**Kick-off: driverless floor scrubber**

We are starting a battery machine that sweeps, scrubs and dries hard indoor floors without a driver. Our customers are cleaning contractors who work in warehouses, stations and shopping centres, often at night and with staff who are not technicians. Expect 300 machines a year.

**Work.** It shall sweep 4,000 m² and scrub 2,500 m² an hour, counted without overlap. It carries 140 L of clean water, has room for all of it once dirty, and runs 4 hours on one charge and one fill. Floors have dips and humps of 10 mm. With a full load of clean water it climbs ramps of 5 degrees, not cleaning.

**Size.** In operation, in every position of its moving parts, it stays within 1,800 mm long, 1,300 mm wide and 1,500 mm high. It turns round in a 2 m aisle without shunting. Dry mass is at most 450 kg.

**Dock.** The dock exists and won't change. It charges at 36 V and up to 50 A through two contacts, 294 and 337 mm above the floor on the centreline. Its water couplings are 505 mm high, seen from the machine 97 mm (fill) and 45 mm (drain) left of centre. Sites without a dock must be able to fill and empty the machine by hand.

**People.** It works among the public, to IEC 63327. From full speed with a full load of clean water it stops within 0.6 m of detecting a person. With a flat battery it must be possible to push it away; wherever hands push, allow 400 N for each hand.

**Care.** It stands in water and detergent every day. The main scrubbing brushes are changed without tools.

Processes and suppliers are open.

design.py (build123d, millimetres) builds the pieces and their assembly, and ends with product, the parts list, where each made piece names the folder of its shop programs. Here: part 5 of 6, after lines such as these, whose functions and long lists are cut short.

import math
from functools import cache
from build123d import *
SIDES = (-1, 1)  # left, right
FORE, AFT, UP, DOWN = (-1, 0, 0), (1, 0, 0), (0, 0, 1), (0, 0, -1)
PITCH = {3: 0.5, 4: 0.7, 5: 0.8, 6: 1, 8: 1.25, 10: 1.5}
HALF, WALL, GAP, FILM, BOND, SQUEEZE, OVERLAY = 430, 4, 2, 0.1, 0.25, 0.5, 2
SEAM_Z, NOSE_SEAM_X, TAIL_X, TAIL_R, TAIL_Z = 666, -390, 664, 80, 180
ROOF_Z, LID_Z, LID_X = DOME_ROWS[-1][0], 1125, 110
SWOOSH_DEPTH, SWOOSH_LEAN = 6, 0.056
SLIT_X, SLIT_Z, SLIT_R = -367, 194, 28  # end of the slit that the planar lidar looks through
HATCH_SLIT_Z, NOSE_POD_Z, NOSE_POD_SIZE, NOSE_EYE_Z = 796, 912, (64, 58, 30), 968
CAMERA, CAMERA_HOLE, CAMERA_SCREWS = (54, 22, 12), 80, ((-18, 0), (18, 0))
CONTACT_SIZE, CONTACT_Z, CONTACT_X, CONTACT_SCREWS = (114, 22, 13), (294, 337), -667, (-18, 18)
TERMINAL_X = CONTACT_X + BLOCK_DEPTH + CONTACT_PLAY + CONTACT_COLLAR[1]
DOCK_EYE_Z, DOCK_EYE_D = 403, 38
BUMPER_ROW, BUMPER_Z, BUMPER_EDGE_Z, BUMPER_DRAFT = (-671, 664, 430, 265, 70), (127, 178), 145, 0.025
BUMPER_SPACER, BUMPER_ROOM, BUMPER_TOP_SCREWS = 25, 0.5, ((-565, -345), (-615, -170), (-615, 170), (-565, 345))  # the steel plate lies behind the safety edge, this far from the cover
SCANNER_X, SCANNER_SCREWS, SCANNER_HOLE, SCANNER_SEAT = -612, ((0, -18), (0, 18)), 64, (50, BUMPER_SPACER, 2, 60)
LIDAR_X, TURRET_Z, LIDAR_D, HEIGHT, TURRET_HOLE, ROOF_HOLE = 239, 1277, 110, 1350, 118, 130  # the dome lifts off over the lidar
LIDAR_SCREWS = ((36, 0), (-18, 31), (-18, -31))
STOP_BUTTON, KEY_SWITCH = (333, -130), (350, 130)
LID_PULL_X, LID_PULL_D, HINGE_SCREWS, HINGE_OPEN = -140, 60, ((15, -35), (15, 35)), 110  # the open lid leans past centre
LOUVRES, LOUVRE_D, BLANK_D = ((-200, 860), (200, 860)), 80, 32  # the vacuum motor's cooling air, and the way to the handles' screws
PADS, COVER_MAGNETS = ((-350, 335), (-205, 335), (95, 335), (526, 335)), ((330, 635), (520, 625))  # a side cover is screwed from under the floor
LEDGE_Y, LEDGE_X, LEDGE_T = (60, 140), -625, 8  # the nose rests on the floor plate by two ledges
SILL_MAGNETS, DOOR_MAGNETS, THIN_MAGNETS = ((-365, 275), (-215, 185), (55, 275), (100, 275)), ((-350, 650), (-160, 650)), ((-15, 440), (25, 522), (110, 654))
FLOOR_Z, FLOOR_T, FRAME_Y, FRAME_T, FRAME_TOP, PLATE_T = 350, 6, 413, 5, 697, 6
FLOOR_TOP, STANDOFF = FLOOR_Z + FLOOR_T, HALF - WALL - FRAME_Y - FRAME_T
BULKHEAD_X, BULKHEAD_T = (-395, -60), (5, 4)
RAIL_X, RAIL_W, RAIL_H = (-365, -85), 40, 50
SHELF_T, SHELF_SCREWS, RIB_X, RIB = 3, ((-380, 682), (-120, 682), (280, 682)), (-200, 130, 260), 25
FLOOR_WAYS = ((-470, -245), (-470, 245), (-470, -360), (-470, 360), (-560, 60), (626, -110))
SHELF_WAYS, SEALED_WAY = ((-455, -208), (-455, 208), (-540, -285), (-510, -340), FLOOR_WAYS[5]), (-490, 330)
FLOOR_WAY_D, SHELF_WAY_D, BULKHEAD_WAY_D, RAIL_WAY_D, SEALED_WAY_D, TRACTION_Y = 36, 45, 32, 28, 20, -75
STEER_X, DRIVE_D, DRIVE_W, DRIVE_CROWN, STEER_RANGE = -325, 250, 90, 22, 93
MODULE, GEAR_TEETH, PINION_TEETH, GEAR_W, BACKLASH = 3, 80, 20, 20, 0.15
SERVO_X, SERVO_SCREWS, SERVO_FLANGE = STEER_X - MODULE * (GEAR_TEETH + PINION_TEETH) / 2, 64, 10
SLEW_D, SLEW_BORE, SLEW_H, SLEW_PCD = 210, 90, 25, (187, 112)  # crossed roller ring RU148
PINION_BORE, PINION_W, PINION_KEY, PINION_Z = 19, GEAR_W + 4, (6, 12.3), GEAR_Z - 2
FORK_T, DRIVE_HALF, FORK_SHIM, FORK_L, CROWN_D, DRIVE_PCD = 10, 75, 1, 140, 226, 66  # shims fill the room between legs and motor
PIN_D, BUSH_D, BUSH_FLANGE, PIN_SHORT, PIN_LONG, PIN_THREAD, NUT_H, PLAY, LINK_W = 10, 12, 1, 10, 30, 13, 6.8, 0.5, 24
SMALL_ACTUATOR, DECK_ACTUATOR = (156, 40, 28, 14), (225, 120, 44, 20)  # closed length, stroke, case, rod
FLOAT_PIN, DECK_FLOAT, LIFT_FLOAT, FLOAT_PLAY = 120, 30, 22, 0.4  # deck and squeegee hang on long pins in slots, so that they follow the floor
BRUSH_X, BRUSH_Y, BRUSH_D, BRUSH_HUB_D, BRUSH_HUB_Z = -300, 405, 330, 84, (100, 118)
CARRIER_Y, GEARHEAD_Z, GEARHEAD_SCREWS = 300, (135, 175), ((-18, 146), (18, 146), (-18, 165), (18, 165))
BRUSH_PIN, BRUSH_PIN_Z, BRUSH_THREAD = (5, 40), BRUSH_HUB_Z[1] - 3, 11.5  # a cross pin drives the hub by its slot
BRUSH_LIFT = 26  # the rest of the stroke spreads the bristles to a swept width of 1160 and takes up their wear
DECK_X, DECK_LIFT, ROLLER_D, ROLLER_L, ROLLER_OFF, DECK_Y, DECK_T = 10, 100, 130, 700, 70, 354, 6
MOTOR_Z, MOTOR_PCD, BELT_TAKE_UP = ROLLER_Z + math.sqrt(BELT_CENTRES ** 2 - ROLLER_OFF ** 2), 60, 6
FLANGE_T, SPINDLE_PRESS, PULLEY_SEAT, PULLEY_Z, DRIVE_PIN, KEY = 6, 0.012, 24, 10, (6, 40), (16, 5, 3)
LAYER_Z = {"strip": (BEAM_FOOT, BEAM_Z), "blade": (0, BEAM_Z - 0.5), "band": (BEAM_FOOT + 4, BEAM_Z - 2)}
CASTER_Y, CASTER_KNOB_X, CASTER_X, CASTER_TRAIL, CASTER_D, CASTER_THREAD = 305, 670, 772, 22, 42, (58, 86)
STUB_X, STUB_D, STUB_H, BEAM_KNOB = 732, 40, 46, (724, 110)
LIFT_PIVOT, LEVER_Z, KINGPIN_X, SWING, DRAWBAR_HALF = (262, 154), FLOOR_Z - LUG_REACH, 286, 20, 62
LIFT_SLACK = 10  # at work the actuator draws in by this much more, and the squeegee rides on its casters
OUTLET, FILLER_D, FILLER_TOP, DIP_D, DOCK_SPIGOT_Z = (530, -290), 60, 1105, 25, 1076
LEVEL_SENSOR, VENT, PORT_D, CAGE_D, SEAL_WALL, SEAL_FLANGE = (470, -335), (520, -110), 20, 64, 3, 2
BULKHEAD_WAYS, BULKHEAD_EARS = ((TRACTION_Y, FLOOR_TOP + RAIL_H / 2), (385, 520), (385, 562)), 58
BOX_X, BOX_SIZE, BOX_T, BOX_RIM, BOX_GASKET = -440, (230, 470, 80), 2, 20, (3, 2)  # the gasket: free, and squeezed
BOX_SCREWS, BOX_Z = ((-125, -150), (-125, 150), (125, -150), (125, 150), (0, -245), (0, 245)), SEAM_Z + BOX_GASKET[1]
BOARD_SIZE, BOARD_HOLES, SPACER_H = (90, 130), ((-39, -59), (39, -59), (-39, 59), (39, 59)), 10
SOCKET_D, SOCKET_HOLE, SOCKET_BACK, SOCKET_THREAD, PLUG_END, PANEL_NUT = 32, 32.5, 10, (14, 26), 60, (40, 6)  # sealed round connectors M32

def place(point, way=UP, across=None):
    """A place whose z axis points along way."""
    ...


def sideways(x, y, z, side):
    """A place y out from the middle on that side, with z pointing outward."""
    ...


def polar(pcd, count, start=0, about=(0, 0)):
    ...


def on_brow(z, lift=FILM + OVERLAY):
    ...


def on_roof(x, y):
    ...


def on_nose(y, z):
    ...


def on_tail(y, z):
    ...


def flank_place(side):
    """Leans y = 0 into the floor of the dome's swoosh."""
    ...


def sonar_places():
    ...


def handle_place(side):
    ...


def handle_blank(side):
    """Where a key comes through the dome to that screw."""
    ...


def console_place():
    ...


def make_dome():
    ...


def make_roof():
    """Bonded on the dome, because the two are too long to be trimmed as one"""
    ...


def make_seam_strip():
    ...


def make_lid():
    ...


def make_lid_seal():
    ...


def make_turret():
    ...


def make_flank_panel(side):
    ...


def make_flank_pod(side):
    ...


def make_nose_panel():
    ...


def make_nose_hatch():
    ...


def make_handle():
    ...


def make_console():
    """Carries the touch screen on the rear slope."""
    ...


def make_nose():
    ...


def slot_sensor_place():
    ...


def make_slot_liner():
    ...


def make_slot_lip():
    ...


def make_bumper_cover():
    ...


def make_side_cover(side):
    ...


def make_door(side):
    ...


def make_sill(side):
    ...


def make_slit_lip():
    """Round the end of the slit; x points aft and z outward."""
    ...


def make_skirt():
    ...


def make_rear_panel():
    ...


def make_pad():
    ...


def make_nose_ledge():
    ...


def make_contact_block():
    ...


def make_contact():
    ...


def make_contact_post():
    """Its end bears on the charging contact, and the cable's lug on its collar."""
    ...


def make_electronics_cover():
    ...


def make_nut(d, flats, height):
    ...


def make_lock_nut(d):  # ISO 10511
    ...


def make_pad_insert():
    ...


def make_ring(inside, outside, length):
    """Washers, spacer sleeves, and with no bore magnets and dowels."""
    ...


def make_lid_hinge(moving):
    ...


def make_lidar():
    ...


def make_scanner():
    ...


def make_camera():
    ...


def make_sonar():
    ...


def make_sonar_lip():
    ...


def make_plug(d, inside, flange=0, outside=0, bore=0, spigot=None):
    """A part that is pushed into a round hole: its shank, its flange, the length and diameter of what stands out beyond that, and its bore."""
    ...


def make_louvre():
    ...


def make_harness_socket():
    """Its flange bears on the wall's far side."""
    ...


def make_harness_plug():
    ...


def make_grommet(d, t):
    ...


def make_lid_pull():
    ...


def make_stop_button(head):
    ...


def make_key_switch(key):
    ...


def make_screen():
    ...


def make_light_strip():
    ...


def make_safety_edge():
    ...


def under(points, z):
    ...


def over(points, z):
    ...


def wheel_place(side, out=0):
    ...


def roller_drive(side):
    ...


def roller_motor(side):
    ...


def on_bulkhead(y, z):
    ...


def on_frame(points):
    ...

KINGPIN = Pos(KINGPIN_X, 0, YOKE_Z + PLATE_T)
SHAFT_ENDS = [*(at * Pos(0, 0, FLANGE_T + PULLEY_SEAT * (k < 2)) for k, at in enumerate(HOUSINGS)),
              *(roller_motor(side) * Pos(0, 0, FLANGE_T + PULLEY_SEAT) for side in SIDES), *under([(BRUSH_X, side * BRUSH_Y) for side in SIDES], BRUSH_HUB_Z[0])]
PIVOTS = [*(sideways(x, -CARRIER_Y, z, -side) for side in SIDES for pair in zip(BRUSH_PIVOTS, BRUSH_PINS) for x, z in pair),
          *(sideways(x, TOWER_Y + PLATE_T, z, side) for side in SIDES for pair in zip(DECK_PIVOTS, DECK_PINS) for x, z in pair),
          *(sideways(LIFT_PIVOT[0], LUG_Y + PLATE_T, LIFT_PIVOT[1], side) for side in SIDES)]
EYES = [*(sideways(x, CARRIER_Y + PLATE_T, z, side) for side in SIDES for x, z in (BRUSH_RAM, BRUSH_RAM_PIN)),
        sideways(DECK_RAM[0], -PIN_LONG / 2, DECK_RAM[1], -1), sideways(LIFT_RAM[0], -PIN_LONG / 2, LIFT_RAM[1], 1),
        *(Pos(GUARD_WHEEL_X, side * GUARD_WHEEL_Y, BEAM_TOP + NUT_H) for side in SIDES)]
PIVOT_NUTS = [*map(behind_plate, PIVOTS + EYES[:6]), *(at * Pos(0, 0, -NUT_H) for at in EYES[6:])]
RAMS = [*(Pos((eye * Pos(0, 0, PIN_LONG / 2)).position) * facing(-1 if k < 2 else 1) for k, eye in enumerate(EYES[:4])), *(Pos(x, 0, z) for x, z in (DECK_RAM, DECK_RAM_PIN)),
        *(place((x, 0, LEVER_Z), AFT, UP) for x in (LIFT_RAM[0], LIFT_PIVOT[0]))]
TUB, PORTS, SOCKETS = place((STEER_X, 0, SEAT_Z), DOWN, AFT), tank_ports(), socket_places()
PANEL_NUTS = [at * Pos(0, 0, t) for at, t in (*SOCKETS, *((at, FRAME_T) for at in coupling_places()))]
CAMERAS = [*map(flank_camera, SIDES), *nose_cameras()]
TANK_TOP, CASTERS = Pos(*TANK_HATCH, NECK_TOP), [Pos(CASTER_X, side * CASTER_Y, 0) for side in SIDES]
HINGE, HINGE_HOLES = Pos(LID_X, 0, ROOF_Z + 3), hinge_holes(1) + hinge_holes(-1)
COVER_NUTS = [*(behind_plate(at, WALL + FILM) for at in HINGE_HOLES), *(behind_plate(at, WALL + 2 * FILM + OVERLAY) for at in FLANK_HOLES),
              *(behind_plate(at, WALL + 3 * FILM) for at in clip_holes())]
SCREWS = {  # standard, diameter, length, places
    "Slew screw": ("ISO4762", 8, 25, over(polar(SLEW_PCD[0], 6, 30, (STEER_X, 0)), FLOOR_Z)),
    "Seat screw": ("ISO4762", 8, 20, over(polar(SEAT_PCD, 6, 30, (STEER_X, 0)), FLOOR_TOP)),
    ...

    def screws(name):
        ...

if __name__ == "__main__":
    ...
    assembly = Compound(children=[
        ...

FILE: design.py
        Pos(BOX_X, 0, BOX_Z) * make_electronics_cover(),  # Electronics cover-1
        *[at * make_harness_socket() for at, _ in SOCKETS],  # Harness socket
        *[at * make_harness_plug() for at, _ in SOCKETS],  # Harness plug
        *[at * make_nut(SOCKET_D, *PANEL_NUT) for at in PANEL_NUTS],  # Panel nut
        Pos(CONTACT_X, 0, 0) * make_contact_block(),  # Contact block-1
        *[place((CONTACT_X, 0, z), FORE, (0, 1, 0)) * make_contact() for z in CONTACT_Z],  # Charging contact
        *[place((TERMINAL_X, y, z), FORE) * make_contact_post() for z in CONTACT_Z for y in CONTACT_SCREWS],  # Contact post
        Pos(SCANNER_X, 0, BUMPER_Z[1] - WALL) * make_scanner(),  # Planar lidar-1
        Pos(LIDAR_X, 0, TURRET_Z) * make_lidar(),  # Roof lidar-1
        Pos(LIDAR_X, 0, TURRET_Z) * make_ring(LIDAR_D - 8, LIDAR_D, 48),  # Lidar window-1
        *[at * make_camera() for at in CAMERAS],  # Camera
        *[at * make_sonar() for at in sonar_places()],  # Sonar
        *[at * make_sonar_lip() for at in sonar_places()[2:4]],  # Sonar lip
        on_nose(0, DOCK_EYE_Z) * make_plug(DOCK_EYE_D - BOND, 20),  # Dock eye-1
        slot_sensor_place() * make_plug(16 - BOND, 20),  # Slot sensor-1
        on_brow(HATCH_SLIT_Z, -1) * make_plug(50 - BOND, 24),  # Speaker-1
        Location() * make_light_strip(),  # Light strip-1
        Location() * make_safety_edge(),  # Safety edge-1
        on_roof(*STOP_BUTTON) * make_stop_button(False),  # Stop switch-1
        on_roof(*STOP_BUTTON) * make_stop_button(True),  # Stop button-1
        on_roof(*KEY_SWITCH) * make_key_switch(False),  # Key switch-1
        on_roof(*KEY_SWITCH) * make_key_switch(True),  # Switch key-1
        *[on_roof(*at) * Pos(0, 0, -WALL - 5.3) * make_nut(22, 27, 5) for at in (STOP_BUTTON, KEY_SWITCH)],  # Switch nut
        console_place() * make_screen(),  # Touch screen-1

        Location() * make_dome(),  # Dome-1
        Location() * make_roof(),  # Roof-1
        Location() * make_seam_strip(),  # Seam strip-1
        *[on_tail(y, z) * make_louvre() for y, z in LOUVRES],  # Louvre
        *[handle_blank(side) * make_plug(BLANK_D + 1, 6, BLANK_D + 6) for side in SIDES],  # Blank
        Location() * make_lid(),  # Lid-1
        Location() * make_lid_seal(),  # Lid seal-1
        HINGE * make_lid_hinge(False),  # Hinge base-1
        HINGE * make_lid_hinge(True),  # Hinge leaf-1
        *[at * make_ring(4.3, 9, 0.8) for at in COVER_NUTS],  # Cover washer
        *[at * Pos(0, 0, 0.8) * make_lock_nut(4) for at in COVER_NUTS],  # Cover nut
        on_roof(LID_PULL_X, 0) * make_lid_pull(),  # Lid pull-1
        Pos(LIDAR_X, 0, ROOF_Z) * make_turret(),  # Turret-1
        flank_place(-1) * make_flank_panel(-1),  # Left flank panel-1
        flank_place(1) * make_flank_panel(1),  # Right flank panel-1
        CAMERAS[0] * make_flank_pod(-1),  # Left pod-1
        CAMERAS[1] * make_flank_pod(1),  # Right pod-1
        Location() * make_nose_panel(),  # Nose panel-1
        Location() * make_nose_hatch(),  # Nose hatch-1
        *[handle_place(side) * make_handle() for side in SIDES],  # Handle
        console_place() * make_console(),  # Console-1
        Location() * make_nose(),  # Nose-1
        *[Pos(0, 0, FLOOR_TOP + LEDGE_T / 2) * Rot(90 - 90 * side, 0, 0) * make_nose_ledge() for side in SIDES],  # Nose ledge
        Location() * make_slot_liner(),  # Slot liner-1
        Location() * make_slot_lip(),  # Slot lip-1

        Location() * make_bumper_cover(),  # Bumper cover-1
        Location() * make_side_cover(-1),  # Left side cover-1
        Location() * make_side_cover(1),  # Right side cover-1
        *[at * make_pad() for at in on_frame(PADS)],  # Pad
        *[at * Pos(0, 0, -FRAME_T) * make_pad_insert() for at in SCREWS["Pad screw"][3]],  # Pad insert
        Location() * make_door(-1),  # Left door-1
        Location() * make_door(1),  # Right door-1
        Location() * make_sill(-1),  # Left sill-1
        Location() * make_sill(1),  # Right sill-1
        *[sideways(SLIT_X, HALF - BOND, SLIT_Z, side) * make_slit_lip() for side in SIDES],  # Slit lip
        *[at * make_ring(0, 20, STANDOFF) for at in on_frame(DOOR_MAGNETS + SILL_MAGNETS + COVER_MAGNETS)],  # Magnet
        *[at * make_ring(0, 20, STANDOFF - SWOOSH_DEPTH) for at in on_frame(THIN_MAGNETS)],  # Thin magnet
        *[Pos(0, side * (HALF - WALL - 2), 0) * make_skirt() for side in SIDES],  # Skirt
        Pos(TAIL_X - WALL, 0, 0) * make_rear_panel(),  # Rear panel-1
        *[at * make_grommet(FLOOR_WAY_D, FLOOR_T) for at in over([*FLOOR_WAYS, (STEER_X, 0)], FLOOR_TOP)],  # Floor grommet
        *[at * make_grommet(SHELF_WAY_D, SHELF_T) for at in over(SHELF_WAYS, SEAM_Z)],  # Shelf grommet
        Pos(*SEALED_WAY, SEAM_Z) * make_plug(SEALED_WAY_D + 1.2, SHELF_T + 2, SEALED_WAY_D + 6, 0, 9.2),  # Sealing grommet-1
        *[on_bulkhead(y, z) * make_grommet(BULKHEAD_WAY_D, BULKHEAD_T[0]) for y, z in BULKHEAD_WAYS],  # Bulkhead grommet
        place((RAIL_X[0] + RAIL_W / 2, TRACTION_Y, FLOOR_TOP + RAIL_H / 2), AFT) * make_grommet(RAIL_WAY_D, RAIL_W),  # Rail grommet-1

        *screws("Slew screw"),  # Slew screw
        *screws("Seat screw"),  # Seat screw
        *screws("Fork screw"),  # Fork screw
        *screws("Drive screw"),  # Drive screw
        *screws("Servo screw"),  # Servo screw
        *screws("Pinion screw"),  # Pinion screw
        *screws("Gear guard screw"),  # Gear guard screw
        *screws("Kingpin screw"),  # Kingpin screw
        *screws("Stub screw"),  # Stub screw
        *screws("Wheel screw"),  # Wheel screw
        *screws("Gearhead screw"),  # Gearhead screw
        *screws("Shaft screw"),  # Shaft screw
        *screws("Housing screw"),  # Housing screw
        *screws("Motor screw"),  # Motor screw
        *screws("Guard screw"),  # Guard screw
        *screws("Blade screw"),  # Blade screw
        *screws("Tank screw"),  # Tank screw
        *screws("Pump screw"),  # Pump screw
        *screws("Vacuum screw"),  # Vacuum screw
        *screws("Strap screw"),  # Strap screw
        *screws("Driver screw"),  # Driver screw
        *screws("Computer screw"),  # Computer screw
        *screws("Board screw"),  # Board screw
        *screws("Box screw"),  # Box screw
        *screws("Fan screw"),  # Fan screw
        *screws("Shelf screw"),  # Shelf screw
        *screws("Block screw"),  # Block screw
        *screws("Contact screw"),  # Contact screw
        *screws("Scanner screw"),  # Scanner screw
        *screws("Bumper screw"),  # Bumper screw
        *screws("Bumper top screw"),  # Bumper top screw
        *screws("Nose screw"),  # Nose screw
        *screws("Rear screw"),  # Rear screw
        *screws("Dome screw"),  # Dome screw
        *screws("Tail screw"),  # Tail screw
        *screws("Handle screw"),  # Handle screw
        *screws("Clip screw"),  # Clip screw
        *screws("Hinge screw"),  # Hinge screw
        *screws("Lidar screw"),  # Lidar screw
        *screws("Camera screw"),  # Camera screw
        *screws("Pad screw"),  # Pad screw
        *screws("Flank screw"),  # Flank screw
    ])

    def each(name, *numbers):
        return [f"{name}-{k}" for k in numbers]

    def first(*names):
        return [f"{name}-1" for name in names]

    def span(name, start, count):
        return each(name, *range(start, start + count))

    def xyz(vector):
        return [round(value, 3) for value in vector]

    def way(at):
        return xyz(Plane(at).z_dir)

    def made(material, finish, *names, **words):
        return {name: {"folder": name.lower().replace(" ", "_"), "material": material, "finish": finish, **words} for name in names}

    def bought(sold_as, material, grams, finishes, threads=(), **words):
        """One bought unit; finishes and grams go by its pieces, and the threads are in the first."""
        grams = grams if isinstance(grams, tuple) else (grams,)
        return {name: {"bought": sold_as, "material": material, "finish": finish, "grams": weight, **({"threads": list(threads)} if threads and not k else {}), **words}
                for k, ((name, finish), weight) in enumerate(zip(finishes.items(), grams))}

    def thread(d, depth, places, male=False, pitch=None):
        return [{"male": male, "d": d, "pitch": pitch or PITCH[d], "from": xyz(at.position), "to": xyz((at * Pos(0, 0, -depth)).position)} for at in places]

    WHITE, DARK, BLACK, RED, STEEL, STAINLESS, ALU = "#e4e6ea paint", "#2c2c2e paint", "black plastic", "#d8262a plastic", "mild steel S235", "stainless steel 304", "aluminium 6061-T6"
    WET = ("Tank screw", "Shaft screw", "Housing screw", "Motor screw", "Guard screw", "Blade screw", "Dome screw", "Tail screw", "Nose screw", "Bumper screw", "Rear screw", "Hinge screw",
           "Flank screw", "Gear guard screw", "Kingpin screw", "Gearhead screw", "Pump screw", "Pad screw", "Contact screw", "Scanner screw", "Bumper top screw", "Clip screw", "Handle screw")
    LOCKED = ("Slew screw", "Seat screw", "Fork screw", "Drive screw", "Servo screw", "Pinion screw", "Stub screw", "Wheel screw", "Kingpin screw", "Gearhead screw", "Shaft screw", "Housing screw",
              "Motor screw", "Guard screw", "Gear guard screw", "Pump screw", "Vacuum screw", "Strap screw", "Shelf screw", "Handle screw")  # on what turns or shakes
    ORIGIN, NAMES = [Location()], {-1: "left", 1: "right"}
    pieces = {
        **made(STEEL, "black paint", "Floor", "Side frame", "Dome boss", "Hanger web", "Swing stop", "Steering stop", "Nose boss", "Bumper boss", "Bumper stay", "Front bulkhead",
               "Rear bulkhead", "Battery rail", "Axle hanger", "Axle tube", "Deck hanger", "Brush hanger", "Squeegee hanger", "Actuator lug", "Bumper post", "Bumper plate", "Rear post",
               "Shelf", "Shelf rib", "Dome tab", "Fork crown", "Fork leg", "Brush link", "Brush carrier", "Deck link", "Lift lever", "Yoke", "Scanner seat", "Coupling bracket", "Dam",
               "Hoop leg", "Hoop tube", "Handle block", "Mast plate", "Lidar plate"),
        **made(STEEL, "black paint", "Strap boss", folder="nose_boss"),
        **made("steel C45", "blackened steel", "Steering gear", "Pinion"),  # greased
        **made("steel C45", "zinc steel", "Stub axle", "Wheel spacer"),
        **made(STEEL, "zinc steel", "Steering plate"),
        **made("steel C45", "zinc steel", "Kingpin spacer", folder="wheel_spacer"),
        **made(STAINLESS, "stainless steel", "Hood", "Left deck plate", "Right deck plate", "Deck tower", "Deck lug", "Spray bar", "Roller door", "Tray", "Tray end", "Tray front",
               "Drive spindle", "Idler spindle", "Spindle spacer", "Kingpin", "Drawbar", "Squeegee beam", "Suction stub", "Front strip", "Rear strip", "Front band", "Rear band",
               "Caster bracket", "Battery strap", "Centring spring", "Pressure spring", "Fork shim"),
        **made(STAINLESS, "chrome", "Handle"),
        **made(ALU, "aluminium", "Bearing housing", "Kingpin housing"),
        **made("copper", "#e06a28 copper", "Charging contact"),
        **made("brass C360", "brass", "Contact post"),
        **made("acetal (POM)", BLACK, "Contact block"),
        **made("acetal (POM)", "#3c3c40 plastic", "Wheel cap"),
        **made("acetal (POM)", RED, "Guard wheel"),
        **made("aluminium A356", "aluminium", "Wheel hub"),
        **made("rubber NBR", "#4b4630 rubber", "Tyre"),
        **made("rubber NR", "#9a9ca0 rubber", "Front blade"),
        **made("rubber NR", "#d8262a rubber", "Rear blade"),
        **made("rubber EPDM", "#303032 rubber", "Skirt", "Lid seal"),
        **made("foam", "#303032 rubber", "Tank gasket", "Box gasket"),
        **made("HDPE", "#d8dce0 plastic", "Clean tank"),
        **made("HDPE", "#70747a plastic", "Dirty tank"),
        **made("acrylic", "clear", "Tank cover"),
        **made("ABS", WHITE, "Dome", "Roof", "Lid", "Turret", "Left flank panel", "Right flank panel", "Console", "Left pod", "Right pod", "Nose panel", "Nose hatch"),
        **made("ABS", DARK, "Nose", "Slot liner", "Bumper cover", "Left side cover", "Right side cover", "Left door", "Right door", "Left sill", "Right sill", "Rear panel", "Sonar lip"),
        **made("ABS", BLACK, "Pad", "Nose ledge", "Gear guard", "Belt guard", "Electronics cover"),
        **made("ABS", "#c4c8d0 plastic", "Wheel cover"),
        **made("ABS", "white plastic", "Seam strip"),
        **made("FR4", "green", "Power board"),
        **{name: {"bought": f"{standard} M{d}x{length}" + " A2" * (name in WET) + " with locking patch" * (name in LOCKED), **({"finish": "stainless steel"} if name in WET else {})}
           for name, (standard, d, length, _) in SCREWS.items()},
        **{name: {"bought": sold_as, "finish": "stainless steel"} for name, sold_as in (("Pivot nut", "ISO4032 M8"), ("Float nut", "ISO7040 M8"), ("Cover nut", "ISO10511 M4"),
                                                                                       ("Cover washer", "ISO7089 M4"), ("Motor washer", "ISO7089 M6"), ("Drive pin", "ISO2338 6x40"),
                                                                                       ("Brush pin", "ISO2338 5x40"))},  # all A2
        "Magnet": {"bought": "MAGNET 20x8"}, "Thin magnet": {"bought": "MAGNET 20x2"}, "Pad insert": {"bought": "INSERT M4x8"}, "Cap ring": {"bought": "ORING 47x3"},
        "Strap pad": {"bought": "FOOT 20x3"}, "Small clinch nut": {"bought": "CLINCH M5"}, "Large clinch nut": {"bought": "CLINCH M6"},
        **{f"{name} bearing {race}": {"bought": f"BEARING {size}"} for name, size in (("Wheel", 6205), ("Spindle", 6002), ("Kingpin", 6005)) for race in ("inner", "outer")},  # sealed, 2RS
        **bought("ISO 7093 washer M10", STAINLESS, 12, {"Kingpin washer": "stainless steel"}),
        **bought("ISO 7093 washer M10", STAINLESS, 12, {"Float washer": "stainless steel"}),
        **bought("DIN 440 washer M6", "steel", 5, {"Pinion washer": "zinc steel"}),
        **bought("ISO 7093 washer M10", "steel", 12, {"Wheel washer": "zinc steel"}),
        **bought("ISO 7093 washer M6", STAINLESS, 3, {"Shaft washer": "stainless steel"}),
        **bought("slotted shim 25 x 25 x 1.5", STAINLESS, 6, {"Shim": "stainless steel"}),
        **bought("push-in cable grommet 36", "rubber EPDM", 3, {"Floor grommet": "black rubber"}),
        **bought("push-in cable grommet 45", "rubber EPDM", 3, {"Shelf grommet": "black rubber"}),
        **bought("push-in cable sleeve 28 x 42", "rubber EPDM", 8, {"Rail grommet": "black rubber"}),
        **bought("push-in cable grommet 32", "rubber EPDM", 2, {"Bulkhead grommet": "black rubber"}),
        **bought("sealing grommet 20 for a cable of 9", "rubber EPDM", 2, {"Sealing grommet": "black rubber"}),
        **bought("DIN 1469 grooved pin with neck 8 x 25", STAINLESS, 9, {"Spring post": "stainless steel"}),
        **bought("DIN 6885 parallel key 5 x 5 x 16", STAINLESS, 3, {"Key": "stainless steel"}),
        **bought("flanged polymer bush 10 x 12 x 9", "acetal (POM)", 1, {"Bush": "#d8c880 plastic"}),
        **bought("ISO 7379 shoulder screw 10 x 10, M8", STAINLESS, 20, {"Pivot screw": "stainless steel"}, thread(8, PIN_THREAD, ORIGIN, True)),
        **bought("ISO 7379 shoulder screw 10 x 30, M8", STAINLESS, 32, {"Eye screw": "stainless steel"}, thread(8, PIN_THREAD, ORIGIN, True)),
        **bought("ISO 7379 shoulder screw 10 x 120, M8, 12.9, zinc flake", "steel", 88, {"Float pin": "zinc steel"}, thread(8, PIN_THREAD, ORIGIN, True)),
        **bought("star knob M6 x 12", "PA6", 14, {"Door knob": BLACK}, thread(6, 12, ORIGIN, True)),
        **bought("star knob M6 x 10", "PA6", 14, {"Tray knob": BLACK}, thread(6, 10, ORIGIN, True)),
        **bought("flat star knob M8 x 16", "PA6", 28, {"Squeegee knob": RED}, thread(8, 16, ORIGIN, True)),
        **bought("star knob M8 x 25", "PA6", 33, {"Tank knob": BLACK}, thread(8, 25, ORIGIN, True)),
        **bought("cross knob M8, female", "PA6", 24, {"Wing knob": RED}, thread(8, 12, [Pos(0, 0, 12)])),
        **bought("spin-weld boss 20 with a blind brass thread M8", "HDPE", 12, {"Tank insert": "white plastic"}, thread(8, 17, ORIGIN)),
        **{name: words for name, d in (("Port seal", PORT_D), ("Filler seal", FILLER_D), ("Cage seal", CAGE_D), ("Dip seal", DIP_D), ("Drain seal", STUB_D))
           for words in bought(f"top-hat tank grommet {d}", "rubber EPDM", d // 5, {name: "black rubber"}).values()},
        **bought("hexagon spacer M3 x 10, male and female", "brass", 2, {"Board spacer": "brass"}, thread(3, 5, ORIGIN, True) + thread(3, 8, [Pos(0, 0, SPACER_H)])),
        **bought("hexagon spacer M5 x 25, male and female", STAINLESS, 10, {"Bumper spacer": "stainless steel"}, thread(5, PLATE_T, ORIGIN, True) + thread(5, 12, [Pos(0, 0, BUMPER_SPACER)])),
        **bought("vibration mount 20 x 20, M6 male and female", "steel", 18, {"Vacuum mount": "black rubber"}, thread(6, 8, ORIGIN, True) + thread(6, 9, [Pos(0, 0, 20)])),
        **bought("crossed roller bearing RU148, sealed", "steel", (2900,), {"Slew outer ring": "steel"}, thread(8, SLEW_H, over(polar(SLEW_PCD[0], 6, 30), SLEW_H))),
        **bought("crossed roller bearing RU148, sealed", "steel", (2000,), {"Slew inner ring": "steel"}, thread(8, SLEW_H, over(polar(SLEW_PCD[1], 6, 30), SLEW_H))),
        **bought("hub drive 250 x 90, brushless motor 36 V 900 W 2400 rpm, planetary gearbox 28:1, spring brake with hand release, encoder", "steel", (13500, 6500),
                 {"Drive motor": "#202022 paint", "Drive wheel": "black rubber"}, thread(8, 14, [place((x, y, k * DRIVE_HALF), (0, 0, k)) for k in SIDES for x, y in polar(DRIVE_PCD, 4, 45)])),
        **bought("servo motor 36 V 200 W, planetary gearbox 50:1, brake, absolute encoder", "steel", (3100, 400), {"Steering servo": "black paint"}),
        **bought("servo motor 36 V 200 W, planetary gearbox 50:1, brake, absolute encoder", "steel", (400,), {"Servo shaft": "steel"},
                 thread(6, 14, under([(0, 0)], PINION_Z - FLOOR_Z + 0.3))),
        **bought("sealed gear motor 36 V 80 W, gearbox 25:1, 110 rpm", "steel", (2100,), {"Brush motor": "black paint"},
                 thread(6, 12, [place((x, CARRIER_Y + PLATE_T - BRUSH_Y, z), (0, -1, 0)) for x, z in GEARHEAD_SCREWS])),
        **bought("sealed gear motor 36 V 80 W, gearbox 25:1, 110 rpm", "steel", (130,), {"Brush shaft": "chrome"}, thread(6, BRUSH_THREAD, under([(0, 0)], BRUSH_HUB_Z[0] + 0.3))),
        **bought("side broom 330, polypropylene bristles, slotted hub of glass-filled nylon", "PA6-GF30", 420, {"Side brush": BLACK}),
        **bought("linear actuator 36 V 500 N, stroke 40, self-locking lead screw, end switches, potentiometer", "aluminium", (560, 110),
                 {"Small actuator": "aluminium", "Small actuator rod": "stainless steel"}),
        **bought("linear actuator 36 V 1100 N, stroke 120, self-locking lead screw, end switches, potentiometer", "aluminium", (1500, 320),
                 {"Deck actuator": "aluminium", "Deck actuator rod": "stainless steel"}),
        **bought("brushless motor 36 V 500 W 1830 rpm, IP65", "steel", 3300, {"Roller motor": "black paint"}, thread(6, 12, over(polar(MOTOR_PCD, 4, 45), 0))),
        **bought("brushless motor 36 V 500 W 1830 rpm, IP65", "steel", 1500, {"Roller rotor": "steel"}, thread(6, 14, [Pos(0, 0, DECK_T + FLANGE_T + PULLEY_SEAT - 0.3)])),
        **bought("timing pulley HTD 18-5M-15", "aluminium", 30, {"Small pulley": "aluminium"}),
        **bought("timing pulley HTD 44-5M-15", "aluminium", 200, {"Large pulley": "aluminium"}),
        **bought("timing belt HTD 450-5M-15", "rubber", 28, {"Belt": "black rubber"}),
        **bought("cylindrical scrub brush 130 x 700", "PP", 2100, {"Roller": "#3a5f9e plastic"}),
        **bought("swivel caster 42, stem M8", "steel", (45, 40, 25), {"Caster stem": "zinc steel", "Caster fork": "zinc steel", "Caster wheel": "#404044 rubber"},
                 thread(8, CASTER_THREAD[1] - CASTER_THREAD[0], [Pos(0, 0, CASTER_THREAD[1])], True)),
        **bought("weld-on hose nipple 10", STAINLESS, 4, {"Spray nipple": "stainless steel"}),
        **bought("strainer basket 240", STAINLESS, 900, {"Basket": "stainless steel"}),
        **bought("float shut-off cage 64 with ball", "PP", 130, {"Float cage": BLACK}),
        **bought("spin-weld inlet pipe 40", "HDPE", 45, {"Suction pipe": "grey plastic"}),
        **bought("push-in drain pipe 40 with elbow", "PP", 110, {"Drain pipe": "grey plastic"}),
        **bought("drain hose cuff 40 with plug", "rubber EPDM", 90, {"Drain cuff": "black rubber"}),
        **bought("snap clip for a hose of 46", "PP", 14, {"Hose clip": BLACK}),
        **bought("dip tube 25 with hose tail 19", "PP", 110, {"Dip tube": "grey plastic"}),
        **bought("vacuum relief valve 12 kPa", "PP", 40, {"Relief valve": BLACK}),
        **bought("filler tube 60 with hose tail 19", "PP", 240, {"Filler": "white plastic"}),
        **bought("self-adhesive trim strip 8 x 2, 690 long", "rubber EPDM", 13, {"Slot lip": "#2a2a2c rubber"}),
        **bought("self-adhesive trim strip 8 x 2, 145 long", "rubber EPDM", 3, {"Slit lip": "#2a2a2c rubber"}),
        **bought("push-on cap 60", "LDPE", 30, {"Filler cap": "#2f62b0 plastic"}),
        **bought("spin-weld fitting 20 with hose tail 10", "HDPE", 6, {"Outlet fitting": "white plastic"}),
        **bought("spin-weld drain cock 20 with hose tail 19", "HDPE", 60, {"Drain cock": "grey plastic"}),
        **bought("self-sealing dock coupling M32 with hose tail 19", "acetal (POM)", 70, {"Dock coupling": BLACK}, thread(SOCKET_D, 12.5, [Pos(0, 0, 12.5)], True, 1.5)),
        **bought("overflow fitting 20 with hose tail 12", "PP", 8, {"Vent": BLACK}),
        **bought("float switch 12 V", "PP", 30, {"Float switch": "white plastic"}),
        **bought("float level sensor 12 V, 290 long", "PP", 60, {"Level sensor": "white plastic"}),
        **bought("panel nut M32 x 1.5", "PA6", 5, {"Panel nut": BLACK}, thread(SOCKET_D, PANEL_NUT[1], [Pos(0, 0, PANEL_NUT[1])], False, 1.5)),
        **bought("panel nut M40 x 1.5", "PA6", 7, {"Silencer nut": BLACK}, thread(40, 6, [Pos(0, 0, 6)], False, 1.5)),
        **bought("water filter with short bowl and shut-off, 80 mesh", "PP", 240, {"Filter": "white plastic"}),
        **bought("diaphragm pump 12 V 30 W", "PP", 900, {"Pump": BLACK}),
        **bought("solenoid valve 12 V 6 W", "brass", 260, {"Solenoid valve": BLACK}),
        **bought("bypass vacuum motor 36 V 550 W, three stages, with its own controller, CAN and enable input", "aluminium", 3100, {"Vacuum motor": "zinc steel"}),
        **bought("foam-lined exhaust silencer with spigot M40", "PP", 110, {"Silencer": BLACK}, thread(STUB_D, 14, [Pos(0, 0, 14)], True, 1.5)),
        **bought("louvred vent 80", "ABS", 18, {"Louvre": "white plastic"}),
        **bought("blanking grommet 32", "rubber EPDM", 6, {"Blank": "#e4e6ea rubber"}),
        **bought("LiFePO4 battery 36 V 280 Ah with protection board and thermistors", "steel", 101000, {"Battery": "#27384f paint"}),
        **bought("battery plug 160 A with charge and pilot contacts", "PA6", 380, {"Battery plug": RED}),
        **bought("brushless motor driver 36 V 60 A with brake output, safe torque off, CAN", "aluminium", 620, {"Motor driver": "aluminium"}),
        **bought("four-channel DC motor driver 36 V 10 A with potentiometer inputs, safe torque off, CAN", "aluminium", 260, {"Small driver": "aluminium"}),
        **bought("contactor 48 V 150 A with mirror contact, coil 12 V", "PA6", 480, {"Contactor": BLACK}),
        **bought("fuse holder with fuse 125 A", "PA6", 160, {"Main fuse": BLACK}),
        **bought("fuse holder with fuse 20 A", "PA6", 40, {"Branch fuse": BLACK}),
        **bought("fuse block 58 V, four ways, with return bar", "PA6", 220, {"Fuse block": BLACK}),
        **bought("precharge module 48 V, 22 ohm, with relay", "PA6", 70, {"Precharge": BLACK}),
        **bought("navigation computer 12 V 45 W", "aluminium", 1200, {"Computer": "black paint"}),
        **bought("converter 36 V to 12 V 240 W", "aluminium", 480, {"Converter": "aluminium"}),
        **bought("safety controller 12 V, two channels, with contactor monitoring and speed monitoring", "PA6", 190, {"Safety relay": "yellow plastic"}),
        **bought("fan 60 x 25, 12 V 2 W", "PBT-GF30", 60, {"Fan": BLACK}),
        **bought("sealed round panel socket M32, keyed", "PA6", 35, {"Harness socket": BLACK}, thread(SOCKET_D, SOCKET_THREAD[1], [Pos(0, 0, SOCKET_THREAD[1])], True, 1.5)),
        **bought("sealed round plug M32, keyed", "PA6", 50, {"Harness plug": BLACK}, thread(SOCKET_D, SOCKET_THREAD[1] - SOCKET_THREAD[0], [Pos(0, 0, SOCKET_THREAD[1])], False, 1.5)),
        **bought("planar safety lidar 12 V 3 W with two protective-field outputs", "PC", 150, {"Planar lidar": "#b8bcc2 paint"}, thread(4, 9, under(SCANNER_SCREWS, 0))),
        **bought("16-line lidar 12 V 9 W", "aluminium", (760, 70), {"Roof lidar": "#a9adb4 paint", "Lidar window": BLACK}, thread(5, 10, under(LIDAR_SCREWS, 0))),
        **bought("depth camera USB 5 V 2 W", "aluminium", 45, {"Camera": BLACK}, thread(3, 7, under(CAMERA_SCREWS, -CAMERA[2]))),
        **bought("ultrasonic sensor pair 12 V", "ABS", 14, {"Sonar": "#58585c plastic"}),
        **bought("infrared docking sensor 12 V", "PC", 25, {"Dock eye": BLACK}),
        **bought("infrared distance sensor 12 V", "PC", 8, {"Slot sensor": "#b8bcc2 plastic"}),
        **bought("loudspeaker 50, 8 ohm 3 W", "ABS", 60, {"Speaker": BLACK}),
        **bought("flexible LED light strip 12 V 10 W", "PVC", 80, {"Light strip": "#3f9cf5 plastic"}),
        **bought("safety switch edge 25 x 28", "rubber EPDM", 520, {"Safety edge": "#222224 rubber"}),
        **bought("emergency stop switch 22, two break contacts", "PA6", (45, 12), {"Stop switch": "#c8cacc plastic", "Stop button": RED}, thread(22, 16, ORIGIN, True, 1.5)),
        **bought("panel nut M22 x 1.5", "PA6", 3, {"Switch nut": BLACK}, thread(22, 5, [Pos(0, 0, 5)], False, 1.5)),
        **bought("key switch 22, off, run and push, 48 V 2 A", "PA6", (45, 8), {"Key switch": "#c8cacc plastic", "Switch key": BLACK}, thread(22, 16, ORIGIN, True, 1.5)),
        **bought("touch screen 7 inch 12 V 5 W", "glass", 260, {"Touch screen": "#101418 plastic"}),
        **bought("torque hinge 100, 4 N m", STAINLESS, (48, 42), {"Hinge base": WHITE, "Hinge leaf": WHITE}),
        **bought("flush pull 60", "ABS", 16, {"Lid pull": WHITE})}

    def hinge(name, on, at, axis=(0, 1, 0), moves=None, **words):
        return {"name": name, "type": "hinge", "on": on, "moves": moves or name, "at": xyz(at), "axis": list(axis), **words}

    def pin(a, b, at):
        return {"between": [a, b], "at": xyz(at.position), "axis": [0, 1, 0]}

    def spindle(k):
        """What turns with the spindle in housing k."""
        return [*each("Spindle bearing inner", 2 * k - 1, 2 * k), f"Spindle spacer-{k}", *shaft_fixing(k)]

    def shaft_fixing(k):
        return [f"Shaft washer-{k}", f"Shaft screw-{k}"]

    def housing(k):
        return [f"Bearing housing-{k}", *each("Spindle bearing outer", 2 * k - 1, 2 * k), *span("Housing screw", 4 * k - 3, 4)]

    def pivots(*numbers):
        return each("Pivot screw", *numbers) + each("Pivot nut", *numbers)

    def eyes(*numbers):
        return each("Eye screw", *numbers) + each("Pivot nut", *(len(PIVOTS) + k for k in numbers))

    bodies = {
        "frame": [],
        "fork": [*first("Slew inner ring", "Steering gear", "Fork crown", "Drive motor"), *each("Fork leg", 1, 2), *each("Fork shim", 1, 2), *span("Fork screw", 1, 6), *span("Drive screw", 1, 8)],
        "drive wheel": first("Drive wheel"),
        "pinion": first("Servo shaft", "Pinion", "Pinion washer", "Pinion screw"),
        "deck": [*first("Hood", "Left deck plate", "Right deck plate", "Spray bar", "Spray nipple", "Tray", "Tray end", "Tray front", "Tray knob"),
                 *(copy for name in ("Deck tower", "Deck lug", "Spring post", "Pressure spring", "Roller motor", "Belt", "Belt guard", "Roller door") for copy in each(name, 1, 2)),
                 *(copy for k in (1, 2, 3, 4) for copy in housing(k)), *span("Motor screw", 1, 8), *span("Motor washer", 1, 8), *span("Guard screw", 1, 4),
                 *span("Door knob", 1, 4), *pivots(10, 12, 14, 16)],
        "deck pin": ["Float pin-1", "Float nut-1", *each("Float washer", 1, 2)],
        "lift": [*first("Yoke", "Kingpin housing"), *(copy for name in ("Lift lever", "Kingpin bearing outer", "Centring spring") for copy in each(name, 1, 2)), *each("Bush", 17, 18),
                 *span("Housing screw", 17, 4), *each("Spring post", 3, 4)],
        "lift pin": ["Float pin-2", "Float nut-2", *each("Float washer", 3, 4)],
        "squeegee": [*first("Kingpin", "Kingpin spacer", "Kingpin washer", "Kingpin screw", "Drawbar", "Squeegee beam", "Suction stub"),
                     *(f"{place_name} {layer}-1" for place_name in ("Front", "Rear") for layer in LAYER_Z), *span("Blade screw", 1, 10), *span("Squeegee knob", 1, 4), *eyes(7, 8),
                     *(copy for name in ("Kingpin bearing inner", "Caster bracket", "Caster stem", "Wing knob") for copy in each(name, 1, 2)), *each("Spring post", 5, 6)],
        "lid": [*first("Lid", "Hinge leaf", "Lid pull"), *(copy for name in ("Hinge screw", "Cover washer", "Cover nut") for copy in each(name, 3, 4))]}
    joints = [hinge("steering", "frame", (STEER_X, 0, FLOOR_Z), UP, "fork", range=[-STEER_RANGE, STEER_RANGE]),
              hinge("traction", "fork", (STEER_X, 0, DRIVE_D / 2), (0, -1, 0), "drive wheel"),
              hinge("pinion", "frame", (SERVO_X, 0, FLOOR_Z), UP),
              hinge("lift", "frame", (LIFT_PIVOT[0], 0, LIFT_PIVOT[1])),
              hinge("squeegee swing", "lift", KINGPIN.position, UP, "squeegee", range=[-SWING, SWING]),
              hinge("lid", "frame", HINGE.position, range=[0, HINGE_OPEN], holds_by=first("Hinge base", "Hinge leaf"))]
    drives = [{"joint": "traction", "by": first("Drive motor", "Drive wheel"), "rated": 90, "peak": 130, "speed": 510, "brake": True},
              {"joint": "steering", "by": first("Steering servo", "Servo shaft"), "rated": 100, "peak": 200, "speed": 90, "brake": True}]
    couples, loops = [{"follows": "pinion", "drive": "steering", "ratio": -GEAR_TEETH / PINION_TEETH, "between": first("Pinion", "Steering gear")}], []
    stops = [{"joint": "lid", "at": HINGE_OPEN, "between": first("Hinge leaf", "Roof")},
             *({"joint": "squeegee swing", "at": side * SWING, "between": ["Drawbar-1", f"Swing stop-{k}"]} for k, side in enumerate(SIDES, 1))]

    for k, side in enumerate(SIDES, 1):
        name, roller = NAMES[side], ("front", "rear")[k - 1]
        bodies[f"{name} wheel"] = [*(f"{piece}-{k}" for piece in ("Wheel hub", "Tyre", "Wheel cover", "Wheel cap", "Cap ring")), *each("Wheel bearing outer", 2 * k - 1, 2 * k)]
        bodies[f"{name} carrier"] = [f"Brush carrier-{k}", f"Brush motor-{k}", *span("Gearhead screw", 4 * k - 3, 4), *pivots(4 * k - 2, 4 * k), *eyes(2 * k)]
        bodies[f"{name} brush"] = [f"Brush shaft-{k}", f"Brush pin-{k}", f"Side brush-{k}", *shaft_fixing(6 + k)]
        bodies[f"{roller} roller"] = [*(f"{piece}-{k}" for piece in ("Roller", "Drive spindle", "Key", "Large pulley", "Drive pin")), f"Idler spindle-{3 - k}", f"Drive pin-{5 - k}",
                                      *spindle(k), *spindle(5 - k)]
        bodies[f"{roller} rotor"] = [f"Roller rotor-{k}", f"Small pulley-{k}", *shaft_fixing(4 + k)]
        bodies |= {f"{name} guard wheel": [f"Guard wheel-{k}"], f"{name} caster": [f"Caster fork-{k}"], f"{name} caster wheel": [f"Caster wheel-{k}"]}
        for n, level_name in enumerate(("lower", "upper"), 2 * k - 1):
            for piece, carried, pivot in (("Brush link", f"{name} carrier", 2 * n - 1), ("Deck link", "deck", 2 * n + 7)):
                link = f"{name} {level_name} {piece.lower()}"
                bodies[link] = [f"{piece}-{n}", *each("Bush", pivot, pivot + 1)]
                joints.append(hinge(link, "frame", PIVOTS[pivot - 1].position))
                if any(joint["moves"] == carried for joint in joints):
                    loops.append(pin(link, carried, PIVOTS[pivot]))
                else:
                    joints.append(hinge(carried, link, PIVOTS[pivot].position))
        joints += [hinge(f"{name} wheel", "frame", wheel_place(side).position, (0, -1, 0)),
                   hinge(f"{name} brush", f"{name} carrier", (BRUSH_X, side * BRUSH_Y, GEARHEAD_Z[0]), (0, 0, side)),
                   hinge(f"{roller} roller", "deck", roller_drive(side).position, (0, side, 0)),
                   hinge(f"{roller} rotor", "deck", roller_motor(side).position, (0, side, 0)),
                   hinge(f"{name} guard wheel", "squeegee", EYES[5 + k].position, UP),
                   hinge(f"{name} caster", "squeegee", CASTERS[k - 1].position + Vector(0, 0, 50), UP),
                   hinge(f"{name} caster wheel", f"{name} caster", CASTERS[k - 1].position + Vector(CASTER_TRAIL, 0, CASTER_D / 2), (0, -1, 0))]
        couples.append({"follows": f"{roller} rotor", "drive": f"{roller} roller", "between": [f"Small pulley-{k}", f"Large pulley-{k}"], "belt": f"Belt-{k}"})
        drives += [{"joint": f"{name} brush", "by": [f"Brush motor-{k}", f"Brush shaft-{k}"], "rated": 4, "peak": 8, "speed": 660},
                   {"joint": f"{roller} roller", "by": [f"Roller motor-{k}", f"Roller rotor-{k}"], "rated": 6, "peak": 12, "speed": 4500}]

    # Each float pin hangs at one end of its slots and leaves it when the floor takes the weight.
    for name, carried, k, come, ends, on_floor, slot in (("deck", "deck", 1, DOWN, "Deck lug", DECK_LIFT, DECK_FLOAT), ("squeegee", "lift", 2, AFT, "Lift lever", 0, LIFT_FLOAT)):
        joints.append({"name": f"{name} float", "type": "slide", "on": carried, "moves": f"{carried} pin", "at": xyz(RAMS[3 + 2 * k].position), "axis": list(come), "range": [0, slot],
                       "holds_by": "load", "after": {f"{name} lift": on_floor}})
        stops += [{"joint": f"{name} float", "at": end, "between": [f"Float pin-{k}", f"{ends}-1"]} for end in (0, slot)]

    # Name, what it carries, case, rod, how far the rod is out as drawn, stroke, newtons.
    ACTUATORS = (("left brush lift", "left carrier", "Small actuator-1", "Small actuator rod-1", BRUSH_LIFT, SMALL_ACTUATOR[1], 500),
                 ("right brush lift", "right carrier", "Small actuator-2", "Small actuator rod-2", BRUSH_LIFT, SMALL_ACTUATOR[1], 500),
                 ("deck lift", "deck pin", "Deck actuator-1", "Deck actuator rod-1", 0, DECK_ACTUATOR[1], 1100),
                 ("squeegee lift", "lift pin", "Small actuator-3", "Small actuator rod-3", LIFT_SLACK, SMALL_ACTUATOR[1], 500))
    for (name, carried, case, rod, out, stroke, newtons), eye, tip in zip(ACTUATORS, RAMS[::2], RAMS[1::2]):
        bodies |= {f"{name} case": [case], f"{name} rod": [rod]}
        joints += [hinge(f"{name} case", "frame", eye.position),
                   {"name": name, "type": "slide", "on": f"{name} case", "moves": f"{name} rod", "at": xyz(tip.position), "axis": xyz(-Plane(eye).z_dir), "range": [-out, stroke - out],
                    **({"after": {name.replace("lift", "float"): 0}} if carried.endswith("pin") else {})}]
        loops.append(pin(f"{name} rod", carried, tip))
        drives.append({"joint": name, "by": [case, rod], "rated": newtons, "peak": newtons, "speed": 12, "brake": True})

    def joined(kind, base, copies):
        return [[copy, base, kind] for copy in copies]

    def magnets(k):
        """Those of the door, the sill and the side cover on side k."""
        return span("Magnet", 8 * k - 7, 2) + span("Thin magnet", 3 * k - 2, 2), span("Magnet", 8 * k - 5, 4), span("Magnet", 8 * k - 1, 2) + [f"Thin magnet-{3 * k}"]

    SEALS = span("Port seal", 1, 4) + first("Filler seal", "Cage seal", "Dip seal", "Drain seal")
    joins = [
        *joined("weld", "Floor-1", [*first("Front bulkhead", "Rear bulkhead", "Coupling bracket"),
                                    *(copy for name in ("Side frame", "Battery rail", "Axle hanger", "Deck hanger", "Brush hanger", "Actuator lug",
                                                        "Steering stop", "Bumper post", "Bumper stay", "Rear post") for copy in each(name, 1, 2))]),
        *joined("weld", "Axle tube-1", each("Axle hanger", 1, 2) + each("Squeegee hanger", 1, 2) + each("Swing stop", 1, 2) + first("Hanger web")),
        *joined("weld", "Hanger web-1", each("Squeegee hanger", 1, 2)),
        *joined("weld", "Bumper plate-1", each("Bumper post", 1, 2) + each("Bumper stay", 1, 2) + first("Scanner seat")),
        *joined("weld", "Shelf-1", span("Shelf rib", 1, 3) + each("Dome tab", 1, 2) + first("Dam")),
        *joined("weld", "Hoop tube-1", each("Hoop leg", 1, 2) + each("Mast plate", 1, 2)), *joined("weld", "Lidar plate-1", each("Mast plate", 1, 2)),
        *joined("press", "Shelf-1", span("Small clinch nut", 1, 12) + span("Large clinch nut", 1, 9)),
        *joined("weld", "Fork crown-1", each("Fork leg", 1, 2)),
        *joined("weld", "Hood-1", first("Left deck plate", "Right deck plate", "Spray bar") + each("Deck tower", 1, 2) + each("Deck lug", 1, 2)),
        *joined("weld", "Spray bar-1", first("Left deck plate", "Right deck plate", "Spray nipple")),
        *joined("weld", "Tray-1", first("Tray end", "Tray front")),
        *joined("weld", "Yoke-1", each("Lift lever", 1, 2)),
        *joined("weld", "Squeegee beam-1", first("Suction stub", "Front strip", "Rear strip")),  # the strips are stitched, and sealed between the stitches
        *joined("weld", "Clean tank-1", span("Tank insert", 1, 4) + first("Outlet fitting", "Drain cock")),  # spin welded
        *joined("weld", "Dirty tank-1", span("Tank insert", 5, 9) + first("Suction pipe")),
        ["Kingpin-1", "Drawbar-1", "weld"], ["Drain cuff-1", "Hose clip-1", "clamp"], ["Basket-1", "Dirty tank-1", "rests"], ["Battery plug-1", "Battery-1", "press"],
        ["Filler cap-1", "Filler-1", "press"],
        *joined("press", "Floor-1", span("Floor grommet", 1, 7)), *joined("press", "Shelf-1", span("Shelf grommet", 1, 5) + first("Sealing grommet")),
        *joined("press", "Front bulkhead-1", span("Bulkhead grommet", 1, 3)), ["Rail grommet-1", "Battery rail-1", "press"],
        *([f"Spring post-{k}", copy, "press"] for k, copy in enumerate(each("Deck lug", 1, 2) + each("Lift lever", 1, 2) + first("Drawbar", "Drawbar"), 1)),
        *([f"Bush-{k}", link, "press"] for k, link in enumerate([*(f"{piece}-{n}" for piece in ("Brush link", "Deck link") for n in (1, 1, 2, 2, 3, 3, 4, 4)), *each("Lift lever", 1, 2)], 1)),
        *([f"Spindle bearing outer-{k}", f"Bearing housing-{(k + 1) // 2}", "press"] for k in range(1, 9)),
        *joined("press", "Kingpin housing-1", each("Kingpin bearing outer", 1, 2)),
        *([f"Drive pin-{k}", copy, "press"] for k, copy in enumerate(each("Drive spindle", 1, 2) + each("Idler spindle", 1, 2), 1)),
        *(join for seal, (fitting, (tank_name, _, _)) in zip(SEALS, PORTS.items()) for join in joined("press", seal, first(fitting, f"{tank_name} tank"))),
        *([f"Pad insert-{k}", f"Pad-{k}", "press"] for k in range(1, 9)),  # melted in
        *joined("glue", "Dome-1", first("Roof", "Seam strip", "Lid seal", "Nose panel", "Nose hatch") + each("Louvre", 1, 2)), *joined("press", "Dome-1", each("Blank", 1, 2)),
        *joined("glue", "Roof-1", first("Turret", "Console", "Seam strip")),
        *joined("glue", "Nose-1", first("Slot liner", "Slot lip") + each("Nose ledge", 1, 2) + each("Sonar lip", 1, 2)), ["Lid pull-1", "Lid-1", "glue"],
        # These sit in sealant or on foam tape, which is cut to change them.
        *joined("glue", "Nose-1", span("Sonar", 1, 4) + first("Dock eye", "Light strip")),
        *joined("glue", "Dome-1", each("Sonar", 5, 6) + first("Speaker")), *joined("glue", "Rear panel-1", each("Sonar", 7, 8)),
        ["Slot sensor-1", "Slot liner-1", "glue"], ["Touch screen-1", "Console-1", "glue"], ["Safety edge-1", "Bumper cover-1", "glue"]]
    for k, side in enumerate(SIDES, 1):
        name, (door_magnets, sill_magnets, cover_magnets) = NAMES[side].capitalize(), magnets(k)
        # The dome's bosses are welded from the inside, in a jig.
        joins += [*joined("weld", f"Side frame-{k}", [f"Nose boss-{k}", *span("Dome boss", 2 * k - 1, 2), *first("Front bulkhead", "Rear bulkhead"), *each("Battery rail", 1, 2)]),
                  [f"Bumper boss-{k}", f"Bumper stay-{k}", "weld"], *joined("weld", f"Battery rail-{k}", span("Strap boss", 2 * k - 1, 2)),
                  *joined("glue", f"Battery strap-{k}", span("Strap pad", 2 * k - 1, 2)),
                  *joined("press", f"Wheel hub-{k}", each("Wheel bearing outer", 2 * k - 1, 2 * k)), *joined("press", f"Cap ring-{k}", [f"Wheel hub-{k}", f"Wheel cap-{k}"]),
                  [f"Tyre-{k}", f"Wheel hub-{k}", "overmould"], [f"Wheel cover-{k}", f"Wheel hub-{k}", "glue"],
                  [f"Handle block-{k}", f"Hoop leg-{k}", "weld"], [f"Brush pin-{k}", f"Brush shaft-{k}", "press"],
                  *joined("glue", f"{name} side cover-1", span("Pad", 4 * k - 3, 4) + cover_magnets), [f"{name} pod-1", f"{name} flank panel-1", "glue"],
                  *joined("glue", f"{name} door-1", door_magnets), *joined("glue", f"{name} sill-1", sill_magnets + [f"Skirt-{k}", f"Slit lip-{k}"]),
                  *joined("magnet", f"Side frame-{k}", door_magnets + sill_magnets + cover_magnets)]

    def put(copies, come=None, travel=40):
        return {"put": [copies] if isinstance(copies, str) else copies, **({"from": list(come), "travel": travel} if come else {})}

    def along(name, places, start=1, travel=40):
        """Steps that bring each copy in down its own axis."""
        ways = {}
        for k, at in enumerate(places, start):
            ways.setdefault(tuple(way(at)), []).append(f"{name}-{k}")
        return [put(copies, come, travel) for come, copies in ways.items()]

    def screw(name, start=1, count=None):
        return along(name, SCREWS[name][3][start - 1:][:count], start, SCREWS[name][2] + 2)

    def group(name, come, travel, *steps):
        return [{"group": name, "steps": list(steps)}, put(f"@{name}", come, travel)]

    def link(copy, bush, come):
        return group(copy.lower(), come, 20, put(copy), put(each("Bush", bush, bush + 1), [-v for v in come], 12))

    def bearings(name, k, come):
        races = lambda n: [f"{name} bearing inner-{n}", f"{name} bearing outer-{n}"]
        return [put(races(2 * k - 1), [-v for v in come], 18), put(f"{name} spacer-{k}", come, 70), put(races(2 * k), come, 45)]

    def pinned(copy, k, come):
        return group(copy.lower(), [-v for v in come], 62, put(copy), put(f"Drive pin-{k}", AFT, 40))

    def shaft_end(k):
        return [*along("Shaft washer", [SHAFT_ENDS[k - 1]], k, 10), *screw("Shaft screw", k, 1)]

    def pivot(*numbers):
        return [step for k in numbers for step in (*along("Pivot screw", [PIVOTS[k - 1]], k, 25), *along("Pivot nut", [PIVOT_NUTS[k - 1]], k, 9))]

    def eye(*numbers):
        return [step for k in numbers for step in (*along("Eye screw", [EYES[k - 1]], k, 45), *along("Pivot nut", [PIVOT_NUTS[len(PIVOTS) + k - 1]], len(PIVOTS) + k, 9))]

    def float_pin(k, *onward):
        return [{"group": f"float pin {k}", "steps": [put(f"Float pin-{k}"), put(f"Float washer-{2 * k - 1}", (0, 1, 0), FLOAT_PIN + 16)]},
                {"put": [f"@float pin {k}"], "path": [[0, -FLOAT_PIN - 16, 0], *onward]},
                put(f"Float washer-{2 * k}", (0, 1, 0), 18), put(f"Float nut-{k}", (0, 1, 0), 15)]

    def hooked(name, come):
        return put(each(name, 1, 2), come)  # each is stretched and hooked on

    def cover_nuts(start, count):
        return [step for name in ("Cover washer", "Cover nut") for step in along(name, COVER_NUTS[start - 1:][:count], start, 8)]

    def plug_socket(k):
        out = way(SOCKETS[k - 1][0])
        return [put(f"Harness socket-{k}", [-v for v in out], 30), put(f"Panel nut-{k}", out, 30), put(f"Harness plug-{k}", out, 14)]

    def on_both_sides(steps):
        """The steps for the left and then the right: number, name and the way out."""
        return [step for k, side in enumerate(SIDES, 1) for step in steps(k, NAMES[side].capitalize(), (0, side, 0), (0, -side, 0))]

    order = [
        put("Floor-1"), put(first("Front bulkhead", "Rear bulkhead", "Actuator lug", "Coupling bracket") + each("Battery rail", 1, 2), UP, 60), put(span("Strap boss", 1, 4), UP, 300),
        *on_both_sides(lambda k, name, out, inward: [put(f"Side frame-{k}", out), put([f"Nose boss-{k}"], out), put(span("Dome boss", 2 * k - 1, 2), UP, 20), put(f"Bumper stay-{k}", DOWN),
                                                     put(f"Bumper boss-{k}", out)]),
        put([*(copy for name in ("Axle hanger", "Deck hanger", "Brush hanger", "Bumper post", "Steering stop") for copy in each(name, 1, 2)), "Actuator lug-2"], DOWN, 230),
        put("Axle tube-1", DOWN, 100), put(each("Squeegee hanger", 1, 2) + each("Swing stop", 1, 2), DOWN, 120), put("Hanger web-1", DOWN, 120),
        *group("bumper plate", DOWN, 100, put("Bumper plate-1"), put("Scanner seat-1", UP)), put(each("Rear post", 1, 2), AFT),
        put(span("Floor grommet", 1, 7), UP, 12), put("Rail grommet-1", AFT, 46), put(span("Bumper spacer", 1, 4), UP, 10),
        *(step for k in (4, 5, 6) for step in plug_socket(k)), put(each("Dock coupling", 1, 2), AFT, 40), *along("Panel nut", PANEL_NUTS[6:], 7),
        put("Silencer-1", DOWN, 50), put("Silencer nut-1", UP),

        *on_both_sides(lambda k, name, out, inward: [
            *link(f"Brush link-{2 * k - 1}", 4 * k - 3, inward), *link(f"Brush link-{2 * k}", 4 * k - 1, inward), *pivot(4 * k - 3, 4 * k - 1),
            *group(f"{name} carrier", DOWN, 260, put(f"Brush carrier-{k}"), put([f"Brush motor-{k}", f"Brush shaft-{k}"], out), *screw("Gearhead screw", 4 * k - 3, 4),
                   put(f"Brush pin-{k}", AFT)),
            *pivot(4 * k - 2, 4 * k), put([f"Small actuator-{k}", f"Small actuator rod-{k}"], out, 30), *eye(2 * k - 1, 2 * k)]),

        {"group": "steering plate", "steps": [put("Steering plate-1"), put(first("Slew outer ring", "Slew inner ring"), DOWN), *screw("Slew screw")]},
        {"put": ["@steering plate"], "path": [[0, 0, -100], [40, 0, 0], [0, 0, -200]]}, *screw("Seat screw"),
        put("Steering gear-1", DOWN, 250),
        put(first("Steering servo", "Servo shaft"), UP, 400), *screw("Servo screw"), put("Pinion-1", DOWN), put("Pinion washer-1", DOWN), *screw("Pinion screw"),
        {"put": ["Gear guard-1"], "path": [[0, 0, -100], [30, 0, 0], [0, 0, -200]]}, *screw("Gear guard screw"),
        *group("fork", DOWN, 250, put("Fork crown-1"), put(each("Fork leg", 1, 2), DOWN)), *screw("Fork screw"),
        put(first("Drive motor", "Drive wheel"), DOWN, 200), put(each("Fork shim", 1, 2), DOWN, 140), *screw("Drive screw"),

        *on_both_sides(lambda k, name, out, inward: [
            put(f"Stub axle-{k}", out, 110), *screw("Stub screw", 4 * k - 3, 4),
            *group(f"{name} wheel", out, 100, put(f"Wheel hub-{k}"), {"put": [f"Tyre-{k}"], "in_place": "poured"}, *bearings("Wheel", k, out), put(f"Wheel cover-{k}", out)),
            put(f"Wheel washer-{k}", out), *screw("Wheel screw", k, 1),
            *group(f"{name} cap", out, 40, put(f"Wheel cap-{k}"), {"put": [f"Cap ring-{k}"], "in_place": "opened"})]),

        {"put": first("Deck actuator", "Deck actuator rod"), "path": [[0, -9, 0], [0, 0, -400]]},
        {"put": ["Eye screw-5"], "path": [[0, -45, 0], [0, 0, 340]]}, {"put": [f"Pivot nut-{len(PIVOTS) + 5}"], "path": [[0, 9, 0], [0, 0, 340]]},
        *group("deck", DOWN, 300, put("Hood-1"), put("Spray bar-1", UP), put(each("Deck tower", 1, 2) + each("Deck lug", 1, 2), FORE), put("Spray nipple-1", UP),
               *on_both_sides(lambda k, name, out, inward: [
                   put(f"Spring post-{k}", inward, 12),
                   put(f"{name} deck plate-1", out), put([f"Roller motor-{k}", f"Roller rotor-{k}"], inward), put(span("Motor washer", 4 * k - 3, 4), out), *screw("Motor screw", 4 * k - 3, 4),
                   put(f"Small pulley-{k}", out), *shaft_end(4 + k),
                   put(f"Bearing housing-{k}", out), *screw("Housing screw", 4 * k - 3, 4), *bearings("Spindle", k, out), *pinned(f"Drive spindle-{k}", k, out),
                   put(f"Key-{k}", (-out[1], 0, 0), 10), put(f"Large pulley-{k}", out), *shaft_end(k),
                   {"put": [f"Belt-{k}"], "in_place": "wound"},  # the endless belt slides on with the small pulley while the motor is slack
                   put(f"Belt guard-{k}", out), *screw("Guard screw", 2 * k - 1, 2)])),
        *on_both_sides(lambda k, name, out, inward: [*link(f"Deck link-{2 * k - 1}", 4 * k + 5, out), *link(f"Deck link-{2 * k}", 4 * k + 7, out), *pivot(*range(4 * k + 5, 4 * k + 9))]),
        *float_pin(1), hooked("Pressure spring", FORE),

        *group("lift", DOWN, 300, put("Yoke-1"),
               *on_both_sides(lambda k, name, out, inward: [put(f"Lift lever-{k}", out), put(f"Bush-{16 + k}", inward, 12), put(f"Spring post-{2 + k}", out, 12)]),
               put("Kingpin housing-1", UP, 50), *screw("Housing screw", 17, 4), *bearings("Kingpin", 1, UP),
               *group("drawbar", DOWN, 70, put("Drawbar-1"), put("Kingpin-1", UP), put(each("Spring post", 5, 6), DOWN, 12)), put("Kingpin washer-1", UP, 10), *screw("Kingpin screw"),
               hooked("Centring spring", DOWN)),
        *(step for k, side in enumerate(SIDES, 17) for step in (put(f"Pivot screw-{k}", (0, side, 0), 25), {"put": [f"Pivot nut-{k}"], "path": [[0, -9 * side, 0], [0, 0, 60], [450, 0, 0]]})),
        {"put": ["Small actuator-3", "Small actuator rod-3"], "path": [[0, 4, 0], [0, 0, -40], [260, 0, 0]]}, *eye(6), *float_pin(2, [0, 0, -80], [450, 0, 0]),
